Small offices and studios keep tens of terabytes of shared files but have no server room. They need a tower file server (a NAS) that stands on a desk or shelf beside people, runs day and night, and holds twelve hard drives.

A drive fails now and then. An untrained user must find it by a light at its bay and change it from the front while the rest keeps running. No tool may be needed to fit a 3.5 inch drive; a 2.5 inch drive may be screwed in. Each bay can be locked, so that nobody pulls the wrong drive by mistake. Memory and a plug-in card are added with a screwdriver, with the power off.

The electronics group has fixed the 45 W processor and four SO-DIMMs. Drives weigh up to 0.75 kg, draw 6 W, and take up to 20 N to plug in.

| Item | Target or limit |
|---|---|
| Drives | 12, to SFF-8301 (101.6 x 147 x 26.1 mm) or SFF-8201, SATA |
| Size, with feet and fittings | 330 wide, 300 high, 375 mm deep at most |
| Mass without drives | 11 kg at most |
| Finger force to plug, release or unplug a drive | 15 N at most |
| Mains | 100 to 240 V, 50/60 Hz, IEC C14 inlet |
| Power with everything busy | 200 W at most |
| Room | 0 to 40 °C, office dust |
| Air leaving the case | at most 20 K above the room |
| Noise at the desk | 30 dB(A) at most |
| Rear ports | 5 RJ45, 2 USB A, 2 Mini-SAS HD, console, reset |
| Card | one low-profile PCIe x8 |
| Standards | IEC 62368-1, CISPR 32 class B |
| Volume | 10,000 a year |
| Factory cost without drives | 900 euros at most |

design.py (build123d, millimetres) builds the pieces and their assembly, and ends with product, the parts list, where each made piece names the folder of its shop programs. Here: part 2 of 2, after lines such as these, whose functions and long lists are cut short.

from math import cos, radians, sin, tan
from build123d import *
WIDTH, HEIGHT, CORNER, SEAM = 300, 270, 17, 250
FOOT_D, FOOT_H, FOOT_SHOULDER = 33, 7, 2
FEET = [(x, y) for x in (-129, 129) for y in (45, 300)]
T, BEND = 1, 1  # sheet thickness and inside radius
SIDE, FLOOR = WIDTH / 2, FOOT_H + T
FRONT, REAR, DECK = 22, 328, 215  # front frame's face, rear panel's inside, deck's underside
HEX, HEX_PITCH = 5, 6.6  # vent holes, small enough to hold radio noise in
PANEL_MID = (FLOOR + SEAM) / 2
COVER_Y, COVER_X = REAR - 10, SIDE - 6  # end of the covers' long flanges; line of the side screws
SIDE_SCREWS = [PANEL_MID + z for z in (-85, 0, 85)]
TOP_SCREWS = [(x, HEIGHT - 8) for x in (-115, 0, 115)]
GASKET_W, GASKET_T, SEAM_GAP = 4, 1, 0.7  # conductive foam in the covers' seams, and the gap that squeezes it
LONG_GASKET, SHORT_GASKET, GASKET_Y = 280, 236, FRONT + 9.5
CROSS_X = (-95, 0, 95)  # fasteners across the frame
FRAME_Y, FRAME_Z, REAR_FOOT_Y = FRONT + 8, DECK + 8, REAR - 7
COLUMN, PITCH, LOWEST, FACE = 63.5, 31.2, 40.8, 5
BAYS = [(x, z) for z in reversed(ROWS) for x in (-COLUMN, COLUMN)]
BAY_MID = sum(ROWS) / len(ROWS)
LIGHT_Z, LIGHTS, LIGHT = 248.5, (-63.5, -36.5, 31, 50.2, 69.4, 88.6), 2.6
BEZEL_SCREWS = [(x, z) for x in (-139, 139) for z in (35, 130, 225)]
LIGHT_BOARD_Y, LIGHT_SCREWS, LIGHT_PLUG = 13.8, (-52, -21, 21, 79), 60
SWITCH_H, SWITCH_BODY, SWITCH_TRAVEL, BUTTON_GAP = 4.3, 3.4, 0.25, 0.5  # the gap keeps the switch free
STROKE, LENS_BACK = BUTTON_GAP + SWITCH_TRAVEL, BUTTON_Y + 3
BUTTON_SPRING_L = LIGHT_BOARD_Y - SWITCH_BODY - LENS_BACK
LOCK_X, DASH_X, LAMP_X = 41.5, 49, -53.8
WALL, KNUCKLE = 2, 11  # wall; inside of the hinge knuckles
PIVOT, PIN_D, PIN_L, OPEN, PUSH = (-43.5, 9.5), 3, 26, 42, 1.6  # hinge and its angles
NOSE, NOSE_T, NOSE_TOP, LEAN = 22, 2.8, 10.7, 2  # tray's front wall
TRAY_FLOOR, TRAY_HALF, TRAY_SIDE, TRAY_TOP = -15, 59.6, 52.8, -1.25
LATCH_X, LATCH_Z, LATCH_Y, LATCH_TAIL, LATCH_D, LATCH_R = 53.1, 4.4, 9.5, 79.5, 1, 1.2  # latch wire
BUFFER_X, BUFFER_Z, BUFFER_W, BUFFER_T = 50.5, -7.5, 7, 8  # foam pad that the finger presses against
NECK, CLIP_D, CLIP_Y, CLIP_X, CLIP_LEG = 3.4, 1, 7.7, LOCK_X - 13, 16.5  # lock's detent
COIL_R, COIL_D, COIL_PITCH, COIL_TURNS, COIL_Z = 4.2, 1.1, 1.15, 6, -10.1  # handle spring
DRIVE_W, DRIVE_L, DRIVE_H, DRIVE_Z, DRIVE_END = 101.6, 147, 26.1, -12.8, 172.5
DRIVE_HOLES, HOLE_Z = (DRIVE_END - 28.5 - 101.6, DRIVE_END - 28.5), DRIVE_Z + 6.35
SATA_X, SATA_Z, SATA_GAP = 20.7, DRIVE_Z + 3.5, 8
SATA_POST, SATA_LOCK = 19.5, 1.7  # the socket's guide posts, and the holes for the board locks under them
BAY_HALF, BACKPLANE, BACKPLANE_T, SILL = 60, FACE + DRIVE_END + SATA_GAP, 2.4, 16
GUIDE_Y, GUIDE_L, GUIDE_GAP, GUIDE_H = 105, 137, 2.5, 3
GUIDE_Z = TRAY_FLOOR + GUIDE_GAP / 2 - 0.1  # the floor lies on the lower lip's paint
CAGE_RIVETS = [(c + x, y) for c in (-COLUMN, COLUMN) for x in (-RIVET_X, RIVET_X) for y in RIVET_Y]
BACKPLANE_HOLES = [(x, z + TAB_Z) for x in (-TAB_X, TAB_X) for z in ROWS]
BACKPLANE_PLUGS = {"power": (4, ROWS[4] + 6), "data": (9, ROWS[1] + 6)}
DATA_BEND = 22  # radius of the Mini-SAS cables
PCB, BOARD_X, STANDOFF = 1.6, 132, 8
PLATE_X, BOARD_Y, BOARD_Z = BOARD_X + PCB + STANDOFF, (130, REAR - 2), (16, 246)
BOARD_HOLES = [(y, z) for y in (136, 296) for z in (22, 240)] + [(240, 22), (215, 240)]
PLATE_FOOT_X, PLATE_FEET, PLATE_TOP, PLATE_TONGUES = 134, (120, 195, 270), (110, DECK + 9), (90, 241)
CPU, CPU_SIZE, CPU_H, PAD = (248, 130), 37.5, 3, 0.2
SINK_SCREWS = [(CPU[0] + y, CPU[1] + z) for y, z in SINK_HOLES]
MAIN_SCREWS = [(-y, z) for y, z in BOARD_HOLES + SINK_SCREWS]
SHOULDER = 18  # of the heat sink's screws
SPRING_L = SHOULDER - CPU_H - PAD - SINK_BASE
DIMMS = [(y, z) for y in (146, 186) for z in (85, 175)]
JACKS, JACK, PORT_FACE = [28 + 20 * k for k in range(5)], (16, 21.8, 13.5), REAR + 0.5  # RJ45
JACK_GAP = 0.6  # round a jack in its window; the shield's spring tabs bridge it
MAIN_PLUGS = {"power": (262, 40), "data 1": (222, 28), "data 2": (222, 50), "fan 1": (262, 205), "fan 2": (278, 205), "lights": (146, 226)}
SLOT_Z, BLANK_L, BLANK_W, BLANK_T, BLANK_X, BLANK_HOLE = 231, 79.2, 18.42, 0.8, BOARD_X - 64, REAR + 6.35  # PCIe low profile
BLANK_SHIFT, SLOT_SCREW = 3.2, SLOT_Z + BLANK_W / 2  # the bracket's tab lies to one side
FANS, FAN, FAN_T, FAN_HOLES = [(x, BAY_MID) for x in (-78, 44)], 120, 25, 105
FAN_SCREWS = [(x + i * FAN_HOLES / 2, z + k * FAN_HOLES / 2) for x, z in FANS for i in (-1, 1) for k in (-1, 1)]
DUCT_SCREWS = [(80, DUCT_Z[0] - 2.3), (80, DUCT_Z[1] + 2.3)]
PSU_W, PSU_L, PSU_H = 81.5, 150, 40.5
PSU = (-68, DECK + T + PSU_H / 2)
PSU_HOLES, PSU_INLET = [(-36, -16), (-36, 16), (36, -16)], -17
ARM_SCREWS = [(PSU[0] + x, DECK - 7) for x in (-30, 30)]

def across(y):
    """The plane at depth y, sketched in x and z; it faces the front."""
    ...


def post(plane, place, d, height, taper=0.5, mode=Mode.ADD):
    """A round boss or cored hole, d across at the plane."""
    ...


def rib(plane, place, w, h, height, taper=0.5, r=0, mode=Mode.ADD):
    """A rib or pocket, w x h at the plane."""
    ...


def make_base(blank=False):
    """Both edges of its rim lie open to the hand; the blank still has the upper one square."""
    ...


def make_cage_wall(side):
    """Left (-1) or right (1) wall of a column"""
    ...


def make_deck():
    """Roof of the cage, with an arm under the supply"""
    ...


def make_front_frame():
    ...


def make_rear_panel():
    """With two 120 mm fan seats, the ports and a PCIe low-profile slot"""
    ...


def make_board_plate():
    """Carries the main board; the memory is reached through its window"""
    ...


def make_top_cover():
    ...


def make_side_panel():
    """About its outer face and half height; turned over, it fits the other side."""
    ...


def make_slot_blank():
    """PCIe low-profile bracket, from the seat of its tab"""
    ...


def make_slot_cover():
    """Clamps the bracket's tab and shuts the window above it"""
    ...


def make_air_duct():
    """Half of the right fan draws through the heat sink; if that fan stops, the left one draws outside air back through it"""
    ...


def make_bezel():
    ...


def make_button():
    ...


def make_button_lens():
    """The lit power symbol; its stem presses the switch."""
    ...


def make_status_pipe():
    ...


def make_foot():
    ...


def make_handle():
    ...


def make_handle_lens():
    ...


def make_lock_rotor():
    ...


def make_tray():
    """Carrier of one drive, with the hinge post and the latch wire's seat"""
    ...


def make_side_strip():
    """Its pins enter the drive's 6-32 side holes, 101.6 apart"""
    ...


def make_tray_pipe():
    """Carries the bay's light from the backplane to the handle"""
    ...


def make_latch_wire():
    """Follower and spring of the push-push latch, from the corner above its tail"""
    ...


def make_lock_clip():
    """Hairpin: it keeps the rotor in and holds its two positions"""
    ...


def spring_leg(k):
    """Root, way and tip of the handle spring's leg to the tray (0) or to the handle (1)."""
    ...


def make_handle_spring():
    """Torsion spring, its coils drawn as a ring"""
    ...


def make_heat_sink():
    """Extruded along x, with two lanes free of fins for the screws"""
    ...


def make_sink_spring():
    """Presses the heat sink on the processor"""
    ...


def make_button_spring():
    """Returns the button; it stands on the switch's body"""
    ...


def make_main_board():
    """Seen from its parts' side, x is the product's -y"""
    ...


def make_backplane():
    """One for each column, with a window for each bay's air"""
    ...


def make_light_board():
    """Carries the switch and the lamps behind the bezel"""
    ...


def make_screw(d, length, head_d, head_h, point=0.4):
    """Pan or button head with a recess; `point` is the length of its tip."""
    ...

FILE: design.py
def turned(*profile):
    """A round part from its half section (radius, z)."""
    with BuildPart() as p:
        with BuildSketch(Plane.XZ):
            Polygon(*profile, align=None)
        revolve(axis=Axis.Z)
    return p.part


def make_shoulder_screw(shoulder, length):
    """M3 with a shoulder of 4, from the shoulder's seat, with a hexagon socket."""
    with BuildPart() as p:
        add(turned((0, -length), (1.5, -length), (1.5, 0), (2, 0), (2, shoulder), (3.5, shoulder), (3.5, shoulder + 3), (0, shoulder + 3)))
        with BuildSketch(Plane.XY.offset(shoulder + 3)):
            RegularPolygon(2.5 / 2, 6, major_radius=False)
        extrude(amount=-2, mode=Mode.SUBTRACT)
    return p.part


def make_drive():
    with BuildPart() as p:
        with Locations((0, DRIVE_END, DRIVE_Z)):
            Box(DRIVE_W, DRIVE_L, DRIVE_H, align=(Align.CENTER, Align.MAX, Align.MIN))
        with Locations(*[(k * DRIVE_W / 2, y, HOLE_Z) for k in (-1, 1) for y in DRIVE_HOLES]):  # core of the 6-32 holes
            Cylinder(1.4, 10, rotation=(0, 90, 0), mode=Mode.SUBTRACT)
        rib(across(DRIVE_END), (SATA_X, SATA_Z), 42.7, 5.8, 8, 0, mode=Mode.SUBTRACT)
        rib(across(DRIVE_END - 8), (SATA_X, SATA_Z), 33.4, 1.2, -7.6, 0)
    return p.part


def make_sata_socket():
    """22 through-hole contacts, with two pointed guide posts and two soldered board locks."""
    top = SATA_GAP + 4.6
    with BuildPart() as p:
        rib(Plane.XY, (0, 0), 42.2, 5.3, SATA_GAP - 1, 0)
        rib(Plane.XY, (0, 0), 37, 4.4, top, 0)
        for k in -1, 1:
            rib(Plane.XY, (k * SATA_POST, 0), 3.2, 5.3, top, 0)
            rib(Plane.XY.offset(top), (k * SATA_POST, 0), 3.2, 5.3, 2.6, 28)
            post(Plane.XY, (k * SATA_POST, 0), SATA_LOCK - 0.2, -BACKPLANE_T - 0.8, 0)
        rib(Plane.XY.offset(top), (0, 0), 34, 1.6, -5, 0, mode=Mode.SUBTRACT)
        rib(Plane.XY.offset(top), (0, 0), 35.6, 3.2, -0.8, 45, mode=Mode.SUBTRACT)
    return p.part


def make_jack():
    """RJ45 with magnetics: mouth 11.9 x 6.8 at x = 0, latch slots 6.3 and 4.06, catch 2.4 behind the face."""
    w, length, h = JACK
    with BuildPart() as p:
        Box(length, w, h, align=(Align.MIN, Align.CENTER, Align.MIN))
        with BuildSketch(Plane.XY.offset(h / 2)):  # the shield's spring tabs, as pressed by the panel
            Polygon((0, w / 2), (5, w / 2), (1.5, w / 2 + JACK_GAP), (0.5, w / 2 + JACK_GAP), align=None)
            mirror(about=Plane.XZ)
        extrude(amount=2, both=True)
        rib(Plane.YZ, (0, 8.4), 11.9, 6.8, 11, 0, mode=Mode.SUBTRACT)
        rib(Plane.YZ, (0, 4.2), 6.3, 1.6, 11, 0, mode=Mode.SUBTRACT)
        rib(Plane.YZ, (0, 2.5), 4.06, 1.8, 2.4, 0, mode=Mode.SUBTRACT)
        rib(Plane.YZ.offset(2.4), (0, 2.5), 6.3, 1.8, 8.6, 0, mode=Mode.SUBTRACT)
    return p.part


def make_memory():
    """DDR4 SO-DIMM, 69.6 x 30, where it lies in its socket."""
    with BuildPart() as p:
        rib(Plane.XY.offset(2.2), (5.5, 0), 30, 69.6, 1.2, 0)
        with Locations((8, 0, 3.9)), GridLocations(0, 12, 1, 5):
            Box(11, 8, 1)
    return p.part


def make_memory_socket():
    with BuildPart() as p:
        rib(Plane.XY, (0, 0), 26, 73, 5.2, 0)
        rib(Plane.XY, (4, 0), 18, 66, 5.2, 0, mode=Mode.SUBTRACT)
        rib(Plane.XY.offset(2.2), (4, 0), 18, 70, 3, 0, mode=Mode.SUBTRACT)
        rib(Plane.XY.offset(2.22), (5.5, 0), 30, 69.6, 1.16, 0, mode=Mode.SUBTRACT)  # its contacts squeeze the module's edge
    return p.part


def make_fan_frame():
    with BuildPart() as p:
        with BuildSketch():
            RectangleRounded(FAN, FAN, 6)
            Circle(58, mode=Mode.SUBTRACT)
            with GridLocations(FAN_HOLES, FAN_HOLES, 2, 2):
                Circle(4.3 / 2, mode=Mode.SUBTRACT)
        extrude(amount=FAN_T)
        with BuildSketch():
            Circle(21)
            Rectangle(117, 5)
            Rectangle(5, 117)
        extrude(amount=3)
        post(Plane.XY, (0, 0), 8, 20, 0)
    return p.part


def make_fan_rotor():
    with BuildPart() as p:
        with Locations((0, 0, 13.5)), PolarLocations(37, 7):
            Box(38, 24, 1.2, rotation=(40, 0, 0))
        with Locations((0, 0, 13.5)):
            Cylinder(21, 20)
        post(Plane.XY, (0, 0), 8.1, 20.1, 0, Mode.SUBTRACT)
    return p.part


def make_supply():
    """Flex ATX, from the middle of its rear face, with an IEC C14 inlet and its own fan."""
    rear = across(0)
    with BuildPart() as p:
        Box(PSU_W, PSU_L, PSU_H, align=(Align.CENTER, Align.MAX, Align.CENTER))
        for place in PSU_HOLES:
            post(rear, place, 3.5, 8, 0, Mode.SUBTRACT)
        with BuildSketch(rear) as s:
            with Locations((PSU_INLET, 0)):
                Rectangle(24.25, 16.3)
            chamfer(s.vertices().group_by(Axis.Y)[-1], 4)
        extrude(amount=18, mode=Mode.SUBTRACT)
        for x, z, length in (-7, -2, 12), (7, -2, 12), (0, 2, 15):
            rib(across(-18), (PSU_INLET + x, z), 2, 4, -length, 0)
        with BuildSketch(rear):
            with Locations((15, 0)), GridLocations(5, 0, 6, 1):
                SlotOverall(28, 3, rotation=90)
        extrude(amount=2, mode=Mode.SUBTRACT)
    return p.part


def make_switch():
    with BuildPart() as p:
        rib(Plane.XY, (0, 0), 6, 6, SWITCH_BODY, 0)
        post(Plane.XY.offset(SWITCH_BODY), (0, 0), 3.6, -1 - SWITCH_TRAVEL, 0, Mode.SUBTRACT)
    return p.part


def slab(size, height):
    with BuildPart() as p:
        rib(Plane.XY, (0, 0), size, size, height, 0)
    return p.part


def make_gasket(length):
    """Conductive fabric over foam, from its sticky face."""
    with BuildPart() as p:
        rib(Plane.XY, (0, 0), GASKET_W, length, GASKET_T, 0)
    return p.part


def on_main(y, z, lift=0):
    """A place on the parts' side of the main board."""
    return Plane((BOARD_X - lift, y, z), x_dir=(0, -1, 0), z_dir=(-1, 0, 0)).location


def facing(way, x, y, z):
    """A place whose z axis points that way."""
    return Plane((x, y, z), z_dir=way).location


if __name__ == "__main__":
    LEFT, RIGHT, FORWARD, BACK, DOWN, UP = (-1, 0, 0), (1, 0, 0), (0, -1, 0), (0, 1, 0), (0, 0, -1), (0, 0, 1)
    left_wall, right_wall, panel, foot, backplane = make_cage_wall(-1), make_cage_wall(1), make_side_panel(), make_foot(), make_backplane()
    tray, handle, lens, rotor, clip, latch = make_tray(), make_handle(), make_handle_lens(), make_lock_rotor(), make_lock_clip(), make_latch_wire()
    spring, pipe, strip, drive, sata, status = make_handle_spring(), make_tray_pipe(), make_side_strip(), make_drive(), make_sata_socket(), make_status_pipe()
    jack, memory, memory_socket, sink_spring = make_jack(), make_memory(), make_memory_socket(), make_sink_spring()
    fan_frame, fan_rotor, buffer = make_fan_frame(), make_fan_rotor(), slab(BUFFER_W, BUFFER_T)
    long_gasket, short_gasket = make_gasket(LONG_GASKET), make_gasket(SHORT_GASKET)
    screw, tapping, fan_screw, supply_screw = make_screw(3, 6, 5.6, 2.4), make_screw(2.9, 9.5, 5.5, 2.4, 2.3), make_screw(5, 10, 8, 2.6, 1.5), make_screw(3.5, 6.35, 6.8, 2.5)
    rivet = turned((0, -3.8), (1.6, -3.3), (2.6, -2), (1.5, -2), (1.5, 0), (2.6, 0), (1.6, 1.3), (0, 1.8))
    standoff = turned((1.5, 0), (2.1, 0), (2.1, STANDOFF), (1.5, STANDOFF))
    sink_screw, foot_screw = make_shoulder_screw(SHOULDER, 6), make_shoulder_screw(FOOT_SHOULDER, 4)
    pin = turned((0, 0), (1.2, 0), (1.5, 0.3), (1.5, PIN_L - 0.3), (1.2, PIN_L), (0, PIN_L))
    grommet = turned((1.15, -2), (4, -2), (4, -1), (3, -1), (3, 1), (4, 1), (4, 2), (1.15, 2))
    bays = [Pos(x, FACE, z) for x, z in BAYS]
    dimms = [Plane((BOARD_X + PCB, y, z), x_dir=BACK, z_dir=RIGHT).location for y, z in DIMMS]
    fans = [Pos(x, REAR, z) * Rot(90, 0, 0) for x, z in FANS]
    switch_at = Pos(0, LIGHT_BOARD_Y, LIGHT_Z) * Rot(90, 0, 0)
    assembly = Compound(children=[
        Pos() * make_base(),  # Base-1
        *[Pos(x, y) * foot for x, y in FEET],  # Foot
        *[Pos(x, 0) * left_wall for x in (-COLUMN, COLUMN)],  # Left cage wall
        *[Pos(x, 0) * right_wall for x in (-COLUMN, COLUMN)],  # Right cage wall
        Pos() * make_deck(),  # Deck-1

        Pos() * make_front_frame(),  # Front frame-1
        Pos() * make_rear_panel(),  # Rear panel-1
        Pos() * make_board_plate(),  # Board plate-1
        Pos() * make_top_cover(),  # Top cover-1
        *[Pos(k * SIDE, 0, PANEL_MID) * Rot(0, 90 - 90 * k, 0) * panel for k in (-1, 1)],  # Side panel
        Pos(BLANK_X, REAR, SLOT_Z) * make_slot_blank(),  # Slot blank-1
        Pos() * make_slot_cover(),  # Slot cover-1
        *[Pos(k * (SIDE - 4.75), COVER_Y - 1 - LONG_GASKET / 2, z) * Rot(0, turn, 0) * long_gasket for k in (-1, 1) for z, turn in ((FLOOR + SEAM_GAP, 180), (SEAM - SEAM_GAP, 0))],  # Long gasket
        *[Pos(k * (SIDE - T - SEAM_GAP), GASKET_Y, PANEL_MID) * Rot(0, 90 * k, 90) * short_gasket for k in (-1, 1)],  # Short gasket
        *[Pos(0, y, HEIGHT - T - SEAM_GAP) * Rot(0, 0, 90) * short_gasket for y in (GASKET_Y, REAR - 6)],  # Short gasket
        *[Pos(x, y, z) * rivet for z in (FLOOR + T, DECK + T) for x, y in CAGE_RIVETS],  # Cage rivet
        *[at * rivet for x in CROSS_X for at in (Pos(x, FRAME_Y, FLOOR + T), facing(FORWARD, x, FRONT, FRAME_Z))],  # Frame rivet
        Pos() * make_bezel(),  # Bezel-1
        Pos(0, 0, LIGHT_Z) * make_button(),  # Button-1
        Pos(0, 0, LIGHT_Z) * make_button_lens(),  # Button lens-1
        *[Pos(x, 0, LIGHT_Z) * status for x in LIGHTS if x != LIGHTS[1]],  # Status pipe
        Pos(LIGHTS[1], 0, LIGHT_Z) * status,  # Alert pipe-1
        switch_at * Pos(0, 0, -PCB) * make_light_board(),  # Light board-1
        switch_at * make_switch(),  # Switch-1
        switch_at * turned((0, 2.4), (1.75, 2.4), (1.75, SWITCH_H), (0, SWITCH_H)),  # Switch plunger-1
        switch_at * Pos(0, 0, SWITCH_BODY) * make_button_spring(),  # Button spring-1
        *[facing(BACK, x, LIGHT_BOARD_Y + PCB, LIGHT_Z) * tapping for x in LIGHT_SCREWS],  # Light board screw
        *[facing(BACK, x, FRONT + T, z) * tapping for x, z in BEZEL_SCREWS],  # Bezel screw
        *[Pos(x, BACKPLANE + BACKPLANE_T, 0) * Rot(90, 0, 0) * backplane for x in (-COLUMN, COLUMN)],  # Backplane
        *[at * Pos(SATA_X, BACKPLANE - FACE, SATA_Z) * Rot(90, 0, 0) * sata for at in bays],  # SATA socket
        *[facing(BACK, c + x, BACKPLANE + BACKPLANE_T, z) * screw for c in (-COLUMN, COLUMN) for x, z in BACKPLANE_HOLES],  # Backplane screw
        *[facing(LEFT, PLATE_X, y, z) * standoff for y, z in BOARD_HOLES + SINK_SCREWS],  # Standoff
        on_main(0, 0, -PCB) * make_main_board(),  # Main board-1
        *[on_main(y, z) * screw for y, z in BOARD_HOLES],  # Board screw
        on_main(*CPU) * slab(CPU_SIZE, CPU_H),  # Processor-1
        on_main(*CPU, CPU_H) * slab(CPU_SIZE - 4, PAD),  # Thermal pad-1
        on_main(*CPU, CPU_H + PAD) * make_heat_sink(),  # Heat sink-1
        *[on_main(y, z, SHOULDER - SPRING_L) * sink_spring for y, z in SINK_SCREWS],  # Sink spring
        *[on_main(y, z) * sink_screw for y, z in SINK_SCREWS],  # Sink screw
        *[on_main(PORT_FACE, z) * jack for z in JACKS],  # Network jack
        *[at * memory_socket for at in dimms],  # Memory socket
        *[at * memory for at in dimms],  # Memory module
        *[facing(DOWN, PLATE_FOOT_X, y, FOOT_H) * screw for y in PLATE_FEET],  # Plate screw
        facing(RIGHT, PLATE_X, *PLATE_TOP) * screw,  # Plate screw
        Pos(PSU[0], REAR, PSU[1]) * make_supply(),  # Power supply-1
        *[facing(BACK, PSU[0] + x, REAR + T, PSU[1] + z) * supply_screw for x, z in PSU_HOLES],  # Supply screw
        *[at * fan_frame for at in fans],  # Fan
        *[at * fan_rotor for at in fans],  # Fan rotor
        *[facing(BACK, x, REAR + T, z) * fan_screw for x, z in FAN_SCREWS],  # Fan screw
        Pos() * make_air_duct(),  # Air duct-1
        *[facing(BACK, x, REAR + T, z) * tapping for x, z in DUCT_SCREWS],  # Duct screw
        *[facing(DOWN, x, REAR_FOOT_Y, FOOT_H) * screw for x in CROSS_X],  # Panel screw
        *[facing(BACK, x, REAR + T, z) * screw for x, z in ARM_SCREWS],  # Panel screw
        facing(LEFT, BLANK_X - BLANK_T - T, BLANK_HOLE, SLOT_SCREW) * make_screw(3, 6, 5.7, 1.65),  # Blank screw-1
        *[facing(BACK, x, REAR + 2 * T, z) * screw for x, z in TOP_SCREWS + [(x, z) for x in (-COVER_X, COVER_X) for z in SIDE_SCREWS]],  # Cover screw
        *[facing(DOWN, x, y, FOOT_H) * foot_screw for x, y in FEET],  # Foot screw
        *[at * tray for at in bays],  # Tray
        *[at * handle for at in bays],  # Handle
        *[at * lens for at in bays],  # Handle lens
        *[at * Pos(LOCK_X, 0) * rotor for at in bays],  # Lock rotor
        *[at * Pos(CLIP_X, CLIP_Y) * Rot(90, 0, 0) * clip for at in bays],  # Lock clip
        *[at * Pos(*PIVOT, -PIN_L / 2) * pin for at in bays],  # Hinge pin
        *[at * Pos(*PIVOT, COIL_Z) * spring for at in bays],  # Handle spring
        *[at * Pos(BUFFER_X, NOSE, TRAY_FLOOR + WALL) * Rot(90 + LEAN, 0, 0) * Pos(0, BUFFER_Z - TRAY_FLOOR - WALL) * buffer for at in bays],  # Buffer
        *[at * Pos(LATCH_X, LATCH_TAIL, LATCH_Z) * latch for at in bays],  # Latch wire
        *[at * Pos(LAMP_X, 0) * pipe for at in bays],  # Tray pipe
        *[at * facing(RIGHT, k * TRAY_SIDE, y, HOLE_Z) * grommet for at in bays for k in (-1, 1) for y in DRIVE_HOLES],  # Grommet
        *[at * Plane((k * (TRAY_SIDE + 2), sum(DRIVE_HOLES) / 2, HOLE_Z), x_dir=BACK, z_dir=(-k, 0, 0)).location * strip for at in bays for k in (-1, 1)],  # Side strip
        *[at * drive for at in bays],  # Drive
    ])

    def copies(name, last, first=1):
        return [f"{name}-{n}" for n in range(first, last + 1)]

    def put(what, way, travel):
        return {"put": what.split(", ") if isinstance(what, str) else what, "from": way, "travel": travel}

    def made(name, material, finish, **more):
        return {name: {"folder": name.lower().replace(" ", "_"), "material": material, "finish": finish, **more}}

    def bought(name, what, finish=None, **more):
        return {name: {"bought": what, **({"finish": finish} if finish else {}), **more}}

    def thread(d, pitch, start, end, male=True):
        return {"male": male, "d": d, "pitch": pitch, "from": start, "to": end}

    def screws(name, what, d, pitch, length):
        return bought(f"{name} screw", what, "zinc steel", material="steel", threads=[thread(d, pitch, [0, 0, 0], [0, 0, -length])])

    bodies = {"case": [], "button": ["Button-1", "Button lens-1"], "switch": ["Switch plunger-1"], "fan 1": ["Fan rotor-1"], "fan 2": ["Fan rotor-2"]}
    joints = [{"name": "button", "type": "slide", "on": "case", "moves": "button", "at": [0, 4, LIGHT_Z], "axis": BACK, "range": [0, STROKE]},
              {"name": "switch", "type": "slide", "on": "case", "moves": "switch", "at": [0, LIGHT_BOARD_Y - SWITCH_BODY, LIGHT_Z], "axis": BACK, "range": [0, SWITCH_TRAVEL]},
              *[{"name": f"fan {n}", "type": "hinge", "on": "case", "moves": f"fan {n}", "at": [x, REAR - FAN_T / 2, z], "axis": FORWARD} for n, (x, z) in enumerate(FANS, 1)]]
    stops = [{"joint": "button", "at": 0, "between": ["Button-1", "Bezel-1"]}, {"joint": "button", "at": STROKE, "between": ["Button lens-1", "Switch plunger-1"]},
             {"joint": "switch", "at": SWITCH_TRAVEL, "between": ["Switch plunger-1", "Switch-1"]}]
    joins = [["Button lens-1", "Button-1", "weld"], ["Switch-1", "Light board-1", "solder"],  # plastics are welded by ultrasound
             ["Thermal pad-1", "Heat sink-1", "glue"],  # it sticks by its own tack
             *[[c, f"Side panel-{1 + k // 2}", "glue"] for k, c in enumerate(copies("Long gasket", 4))],  # self-adhesive, on lands that are masked from the paint
             *[[c, on, "glue"] for c, on in zip(copies("Short gasket", 4), ["Front frame-1"] * 3 + ["Rear panel-1"])],
             *[[c, "Bezel-1", "press"] for c in copies("Status pipe", 5) + ["Alert pipe-1"]],  # and shut in by the light board
             *[[c, "Board plate-1", "press"] for c in copies("Standoff", len(MAIN_SCREWS))],  # self-clinching
             *[[c, "Main board-1", "solder"] for c in ["Processor-1"] + copies("Network jack", 5) + copies("Memory socket", 4)],
             *[[m, s, "press"] for m, s in zip(copies("Memory module", 4), copies("Memory socket", 4))]]  # held by the socket's contacts and clips
    springs = [{"copy": "Button spring-1", "from": ["case", [0, LENS_BACK + BUTTON_SPRING_L, LIGHT_Z]], "to": ["button", [0, LENS_BACK, LIGHT_Z]]}]
    followers = [{"joint": "switch", "between": ["Switch plunger-1", "Button lens-1"], "toward": -1}]
    bends, tray_steps = [], []
    for n, (x, z) in enumerate(BAYS, 1):
        grommets, strips, column = copies("Grommet", 4 * n, 4 * n - 3), copies("Side strip", 2 * n, 2 * n - 1), 2 - n % 2
        pivot = Vector(x + PIVOT[0], FACE + PIVOT[1], z)
        bodies[f"tray {n}"] = [f"{c}-{n}" for c in ("Tray", "Hinge pin", "Handle spring", "Latch wire", "Buffer", "Tray pipe", "Drive")] + grommets + strips
        bodies[f"handle {n}"] = [f"{c}-{n}" for c in ("Handle", "Handle lens", "Lock clip")]
        bodies[f"lock {n}"] = [f"Lock rotor-{n}"]
        joints += [{"name": f"tray {n}", "type": "slide", "on": "case", "moves": f"tray {n}", "at": [x, GUIDE_Y, z + GUIDE_Z], "axis": FORWARD,
                    "range": [0, 190], "comes_out": True, "after": {f"handle {n}": OPEN}},
                   {"name": f"handle {n}", "type": "hinge", "on": f"tray {n}", "moves": f"handle {n}", "at": pivot, "axis": DOWN,
                    "range": [-PUSH, OPEN], "holds_by": [f"Latch wire-{n}", f"Handle-{n}"]},
                   {"name": f"lock {n}", "type": "hinge", "on": f"handle {n}", "moves": f"lock {n}", "at": [x + LOCK_X, FACE + 4, z], "axis": BACK,
                    "range": [0, 90], "holds_by": [f"Lock clip-{n}", f"Lock rotor-{n}"]}]  # at 90 the bolt lies in the tray's pocket
        followers += [{"joint": f"tray {n}", "between": [f"Handle-{n}", f"Left cage wall-{column}"], "pushed": True}]
        stops += [{"joint": f"tray {n}", "at": 0, "between": [f"Tray-{n}", f"Left cage wall-{column}"]},
                  *[{"joint": f"handle {n}", "at": a, "between": [f"Handle-{n}", f"Tray-{n}"]} for a in (-PUSH, OPEN)],
                  *[{"joint": f"lock {n}", "at": a, "between": [f"Lock rotor-{n}", f"Handle-{n}"]} for a in (0, 90)]]
        joins += [[f"Hinge pin-{n}", f"Tray-{n}", "press"], [f"Latch wire-{n}", f"Tray-{n}", "clamp"]]  # the wire's hairpin springs open in its slot
        joins += [[f"Tray pipe-{n}", f"Tray-{n}", "weld"], [f"Handle lens-{n}", f"Handle-{n}", "weld"]]  # ultrasonic; the ridges that melt aren't drawn
        joins += [[f"Lock clip-{n}", f"Handle-{n}", "clamp"], [f"Buffer-{n}", f"Tray-{n}", "glue"], [f"SATA socket-{n}", f"Backplane-{column}", "solder"]]
        joins += [[g, strips[k // 2], "press"] for k, g in enumerate(grommets)]
        springs += [{"copy": f"Handle spring-{n}", **{end: [f"{body} {n}", pivot + Vector(0, 0, COIL_Z) + spring_leg(k)[2]]
                                                      for k, (end, body) in enumerate([("from", "tray"), ("to", "handle")])}}]
        bends += [[f"Latch wire-{n}", f"Handle-{n}"], [f"Lock clip-{n}", f"Lock rotor-{n}"], [f"Buffer-{n}", f"Handle-{n}"]]
        tray_steps += [
            {"group": f"handle {n}", "steps": [{"put": [f"Handle-{n}"]}, put(f"Handle lens-{n}", BACK, 25), put(f"Lock rotor-{n}", FORWARD, 15), put(f"Lock clip-{n}", LEFT, 25)]},
            {"group": f"tray {n}", "steps": [{"put": [f"Tray-{n}"]}, put(f"Latch wire-{n}, Tray pipe-{n}", UP, 20), put(f"Buffer-{n}", FORWARD, 15), put(f"Handle spring-{n}", DOWN, 15),
                                             put(f"@handle {n}", FORWARD, 25), put(f"Hinge pin-{n}", UP, 30), put(grommets[:2], LEFT, 12), put(grommets[2:], RIGHT, 12),
                                             put(f"Drive-{n}", UP, 30), put(strips[:1], LEFT, 15), put(strips[1:], RIGHT, 15)]}]

    def cable(d, *through):
        return {"d": d, "finish": "black rubber", "through": [["case", place, way] for place, way in through]}

    def main_plug(name):
        return ((BOARD_X - 25, *MAIN_PLUGS[name]), RIGHT), ((BOARD_X, *MAIN_PLUGS[name]), RIGHT)

    def backplane_plug(column, name):
        x, z = BACKPLANE_PLUGS[name]
        return ((column + x, BACKPLANE + 25, z), FORWARD), ((column + x, BACKPLANE + BACKPLANE_T, z), FORWARD)

    def data_cable(column, way, name):
        """Mini-SAS to SFF-8087: out of the backplane, and round one wide bend that ends along `way`."""
        (plug, _), (header, _) = backplane_plug(column, "data")
        return cable(5, (header, BACK), (plug, BACK), (Vector(plug) + (Vector(BACK) + way) * DATA_BEND, way), *main_plug(name))

    def harness(k):
        """Out of the supply's front, over the deck's edge and down."""
        x, y, z = PSU[0] + 30 - 9 * k, REAR - PSU_L, PSU[1]
        return ((x, y, z), FORWARD), ((-20, y - 18 - 9 * k, z), RIGHT), ((-6 + 9 * k, y + 5, z), BACK), ((-6 + 9 * k, y + 55, DECK - 10), DOWN)

    # Each harness is one cable from header to header, without its latching plugs
    cables = [cable(7, *harness(1), ((20, 250, 80), DOWN), *main_plug("power")),
              cable(5, *harness(0), *backplane_plug(-COLUMN, "power")), cable(5, *harness(2), *backplane_plug(COLUMN, "power")),
              data_cable(COLUMN, DOWN, "data 1"), data_cable(-COLUMN, RIGHT, "data 2"),
              *[cable(2.5, ((x - 40, REAR - FAN_T, z + 55), FORWARD), ((x - 15, *MAIN_PLUGS[f"fan {n}"]), RIGHT), *main_plug(f"fan {n}"))
                for n, (x, z) in enumerate(FANS, 1)],
              cable(3, ((LIGHT_PLUG, LIGHT_BOARD_Y + PCB, LIGHT_Z), BACK), ((LIGHT_PLUG, 60, LIGHT_Z), BACK), *main_plug("lights"))]
    show = [{"move": {**move, "fan 1": 500 * n, "fan 2": 500 * n}, "seconds": seconds, "steady": True} for n, (move, seconds) in enumerate([
        ({"handle 4": -PUSH}, 0.5), ({"handle 4": OPEN}, 0.7), ({"tray 4": 110}, 1.1), ({"tray 4": 8}, 1.1), ({"handle 4": 0, "tray 4": 0}, 0.7), ({"lock 4": 90}, 0.7)], 1)]

    STEEL, PLASTIC, WIRE = "galvanised steel DX51D", "PC-ABS V0", "stainless spring steel 301"
    BLACK, GREY, GREEN = "#2c2c2d paint", "#414244 plastic", "#6fd13a plastic"
    FAN_NAME, SWITCH_NAME = "fan 120 x 25 12 V 3 W 75 CFM 35 Pa", "tactile switch 6 x 6 x 4.3, 2.5 N, 12 V 50 mA, spring return"
    product = {
        "name": "Twelve-bay tower NAS storage server",
        "yearly": 10000,
        "pieces": {
            **made("Base", STEEL, BLACK), **made("Front frame", STEEL, BLACK), **made("Rear panel", STEEL, BLACK),
            **made("Top cover", STEEL, BLACK), **made("Side panel", STEEL, BLACK),
            **made("Left cage wall", STEEL, BLACK), **made("Right cage wall", STEEL, BLACK), **made("Deck", STEEL, "zinc steel"),
            **made("Board plate", STEEL, "zinc steel"), **made("Slot blank", STEEL, "zinc steel"), **made("Slot cover", STEEL, "zinc steel"),
            **made("Air duct", PLASTIC, "black plastic"),
            **made("Bezel", PLASTIC, GREY), **made("Button", PLASTIC, GREY), **made("Button lens", "PC", "#3f6fe0 plastic"),
            **made("Status pipe", "PC", GREEN), "Alert pipe": {"folder": "status_pipe", "material": "PC", "finish": "#22221e plastic"},
            **made("Foot", "rubber EPDM", "black rubber"),
            **made("Tray", PLASTIC, "black plastic"), **made("Handle", PLASTIC, "#38393a plastic"), **made("Side strip", PLASTIC, "black plastic"),
            **made("Handle lens", "PC", GREEN), **made("Tray pipe", "PC", "clear"), **made("Lock rotor", "acetal (POM)", "#2a2a2b plastic"),
            **made("Handle spring", WIRE, "stainless steel"), **made("Latch wire", WIRE, "stainless steel", flexible=True),
            **made("Lock clip", WIRE, "stainless steel", flexible=True),
            **made("Heat sink", "aluminium 6063-T6", "black anodised aluminium"), **made("Sink spring", "stainless steel 304", "stainless steel"),
            **made("Button spring", "stainless steel 304", "stainless steel"),
            **made("Main board", "FR4", "black plastic"), **made("Backplane", "FR4", "black plastic"), **made("Light board", "FR4", "black plastic"),
            **{f"{name} screw": {"bought": "ISO7045 M3x6"} for name in ("Backplane", "Board", "Plate")},
            # Serrated heads bite through to bare steel: they earth the covers, base and rear panel to the supply's case
            **screws("Panel", "pan head screw M3 x 6, serrated under the head", 3, 0.5, 6), **screws("Cover", "pan head screw M3 x 6, serrated under the head", 3, 0.5, 6),
            **screws("Supply", "pan head screw 6-32 x 1/4, serrated under the head", 3.5, 0.794, 6.35),
            **screws("Sink", "shoulder screw M3 x 6, shoulder 4 x 18", 3, 0.5, 6), **screws("Foot", "shoulder screw M3 x 4, shoulder 4 x 2", 3, 0.5, 4),
            **{f"{name} screw": {"bought": "TAPPING 2.9x9.5"} for name in ("Bezel", "Light board", "Duct")},
            **screws("Fan", "self-tapping fan screw 5 x 10, for holes of 4.3", 5, -1.8, 10),
            **{f"{name} gasket": {"bought": f"EMI gasket, conductive fabric over foam, self-adhesive, {GASKET_W} x {GASKET_T} x {length}", "finish": "grey rubber", "material": "foam"}
               for name, length in (("Long", LONG_GASKET), ("Short", SHORT_GASKET))},
            **bought("Blank screw", "ISO7380 M3x6"), **bought("Cage rivet", "RIVET 3x2"), **bought("Frame rivet", "RIVET 3x2"),
            **bought("Standoff", "STANDOFF M3x8"),
            **bought("Hinge pin", "solid knurled pin for plastics 3 x 26, straight knurl 3.1 over its middle", "stainless steel", material="stainless steel 303"),  # drawn plain
            **bought("Buffer", f"self-adhesive pad of microcellular PU, {BUFFER_W} x {BUFFER_W} x {BUFFER_T}, 5 N at 25 % squeeze", "black rubber", material="foam"),
            **bought("Grommet", "drive grommet 8 x 4 for a 6 mm hole", "black rubber", material="rubber EPDM"),
            **bought("Drive", "3.5 inch SATA hard drive, 6 W", "black paint", material="aluminium A380", grams=600, prop=True),
            **bought("SATA socket", "SATA 22-pin backplane receptacle, through-hole, with guide posts and board locks", "black plastic", material="PA6-GF30 V0", grams=3),

            **bought("Network jack", "RJ45 jack with four-pair magnetics for 1000BASE-T and 10GBASE-T, shielded, with earthing spring tabs", "nickel", grams=6),
            **bought("Processor", "six-core processor BGA 37.5 x 37.5, 45 W", "nickel", grams=18),
            **bought("Thermal pad", "phase-change thermal pad 0.2 mm, 6 W/mK", "grey rubber", material="silicone"),
            **bought("Memory socket", "DDR4 SO-DIMM socket, 260 contacts, with spring clips", "black plastic", material="PA6-GF30 V0", grams=4),
            **bought("Memory module", "DDR4 ECC SO-DIMM, 1.5 W", "green plastic", material="FR4", grams=9),
            **bought("Power supply", "Flex ATX power supply 100-240 V 550 W, 12 V, enclosed, fused and earthed, IEC C14 inlet", "zinc steel", material="steel", grams=950,
                     threads=[thread(3.5, 0.794, [x, 0, z], [x, -8, z], False) for x, z in PSU_HOLES]),
            **bought("Fan", FAN_NAME, "black plastic", material="PBT-GF30", grams=100), **bought("Fan rotor", FAN_NAME, "black plastic", material="PBT-GF30", grams=50),
            **bought("Switch", SWITCH_NAME, "black plastic", grams=0.3), **bought("Switch plunger", SWITCH_NAME, "black plastic", grams=0.1)},
        "bodies": bodies, "joins": joins, "joints": joints, "stops": stops, "springs": springs, "bends": bends, "followers": followers, "cables": cables,
        "order": [
            {"put": ["Base-1"]}, put(copies("Left cage wall", 2) + copies("Right cage wall", 2), UP, 20), put(copies("Cage rivet", 8), DOWN, 10),
            put("Deck-1", UP, 20), put(copies("Cage rivet", 16, 9), UP, 10), put("Front frame-1", FORWARD, 40),
            put(copies("Frame rivet", 6)[::2], DOWN, 10), put(copies("Frame rivet", 6)[1::2], FORWARD, 10),
            put(copies("Foot", 4), DOWN, 10), put(copies("Foot screw", 4), DOWN, 15),
            *[step for n in (1, 2) for step in ({"group": f"backplane {n}", "steps": [{"put": [f"Backplane-{n}"]}, put(copies("SATA socket", len(BAYS))[n - 1::2], FORWARD, 10)]},
                                                put(f"@backplane {n}", BACK, 40))],
            put(copies("Backplane screw", 2 * len(BACKPLANE_HOLES)), BACK, 10),
            {"group": "light board", "steps": [{"put": ["Light board-1"]}, put("Switch-1, Switch plunger-1", FORWARD, 10)]},
            {"group": "button", "steps": [{"put": ["Button-1"]}, put("Button lens-1", BACK, 12)]},
            {"group": "bezel", "steps": [{"put": ["Bezel-1"]}, put(copies("Status pipe", 5) + ["Alert pipe-1"], BACK, 25), put("@button", BACK, 25), put("Button spring-1", BACK, 25),
                                         put("@light board", BACK, 20), put(copies("Light board screw", 4), BACK, 15)]},
            put("@bezel", FORWARD, 30), put(copies("Bezel screw", 6), BACK, 15),
            {"group": "main board", "steps": [{"put": ["Main board-1"]}, put(["Processor-1"] + copies("Network jack", 5), LEFT, 10), put(copies("Memory socket", 4), RIGHT, 10),
                                              {"put": copies("Memory module", 4), "path": [[0, 5, 0], [10, 0, 0]]}]},  # it goes in at a slant and is swung down
            {"group": "heat sink", "steps": [{"put": ["Heat sink-1"]}, put("Thermal pad-1", RIGHT, 10)]},
            {"group": "plate", "steps": [{"put": ["Board plate-1"]}, put(copies("Standoff", len(MAIN_SCREWS)), RIGHT, 12), put("@main board", LEFT, 20), put(copies("Board screw", len(BOARD_HOLES)), LEFT, 10),
                                         put("@heat sink", LEFT, 20), put(copies("Sink spring", 4), LEFT, 45), put(copies("Sink screw", 4), LEFT, 60)]},
            put("@plate", RIGHT, 80), put(copies("Plate screw", 3), DOWN, 10), put("Plate screw-4", RIGHT, 10),
            {"group": "rear", "steps": [{"put": ["Rear panel-1"]}, put(copies("Fan", 2) + copies("Fan rotor", 2), FORWARD, 30), put(copies("Fan screw", 8), BACK, 15),
                                        put("Air duct-1", FORWARD, 30), put(copies("Duct screw", 2), BACK, 15)]},
            put("@rear", BACK, 110), put(copies("Panel screw", 3), DOWN, 10), put(copies("Panel screw", 5, 4), BACK, 10),
            {"put": ["Power supply-1"], "path": [[0, -16, 0], [0, 0, 60]]}, put(copies("Supply screw", 3), BACK, 10),
            {"put": ["Slot blank-1"], "path": [[-17, 0, 0], [0, -24, 0], [-10, 0, 0], [0, 0, 60]]}, put("Slot cover-1", BACK, 15), put("Blank screw-1", LEFT, 10),  # a card goes in the same way
            put("Short gasket-1", LEFT, 10), put("Short gasket-2", RIGHT, 10), put(copies("Short gasket", 4, 3), UP, 10),
            *[step for n, k in ((1, -1), (2, 1)) for step in (
                {"group": f"side {n}", "steps": [{"put": [f"Side panel-{n}"]}, put(f"Long gasket-{2 * n - 1}", DOWN, 10), put(f"Long gasket-{2 * n}", UP, 10)]},
                {"put": [f"@side {n}"], "path": [[0, 8, 0], [30 * k, 0, 0]]})],
            {"put": ["Top cover-1"], "path": [[0, 8, 0], [0, 0, 40]]}, put(copies("Cover screw", 9), BACK, 10),
            *tray_steps, put([f"@tray {n}" for n in range(1, len(BAYS) + 1)], FORWARD, 190)],  # each goes in with its handle open, which is then shut
        "show": [{"move": {"button": STROKE}, "seconds": 0.4}, {"move": {"button": 0}, "light": True, "seconds": 0.6}, *show],
        "spec": {"size": [WIDTH, 340, HEIGHT], "grams": 9800, "volts": 230, "watts": 175,  # rated mass without drives; watts with everything busy
                 "mates": [["Tray-1", "drive 3.5 bay"], ["Rear panel-1", "fan 120 seat"], ["Network jack-1", "RJ45 jack"],
                           ["Power supply-1", "C14"], ["Slot blank-1", "PCIe bracket"]],
                 "swap": {"pull": FORWARD, "grip": "Handle-1", "release": "handle 1", "tools": False},
                 "air": {"in": FORWARD, "watts": 175, "rise": 15},
                 "flows": [{"of": "air", "in": [-COLUMN, FACE + 3, BAY_MID], "out": [FANS[0][0] + 5 * HEX_PITCH, REAR + T / 2, BAY_MID]}]},
    }
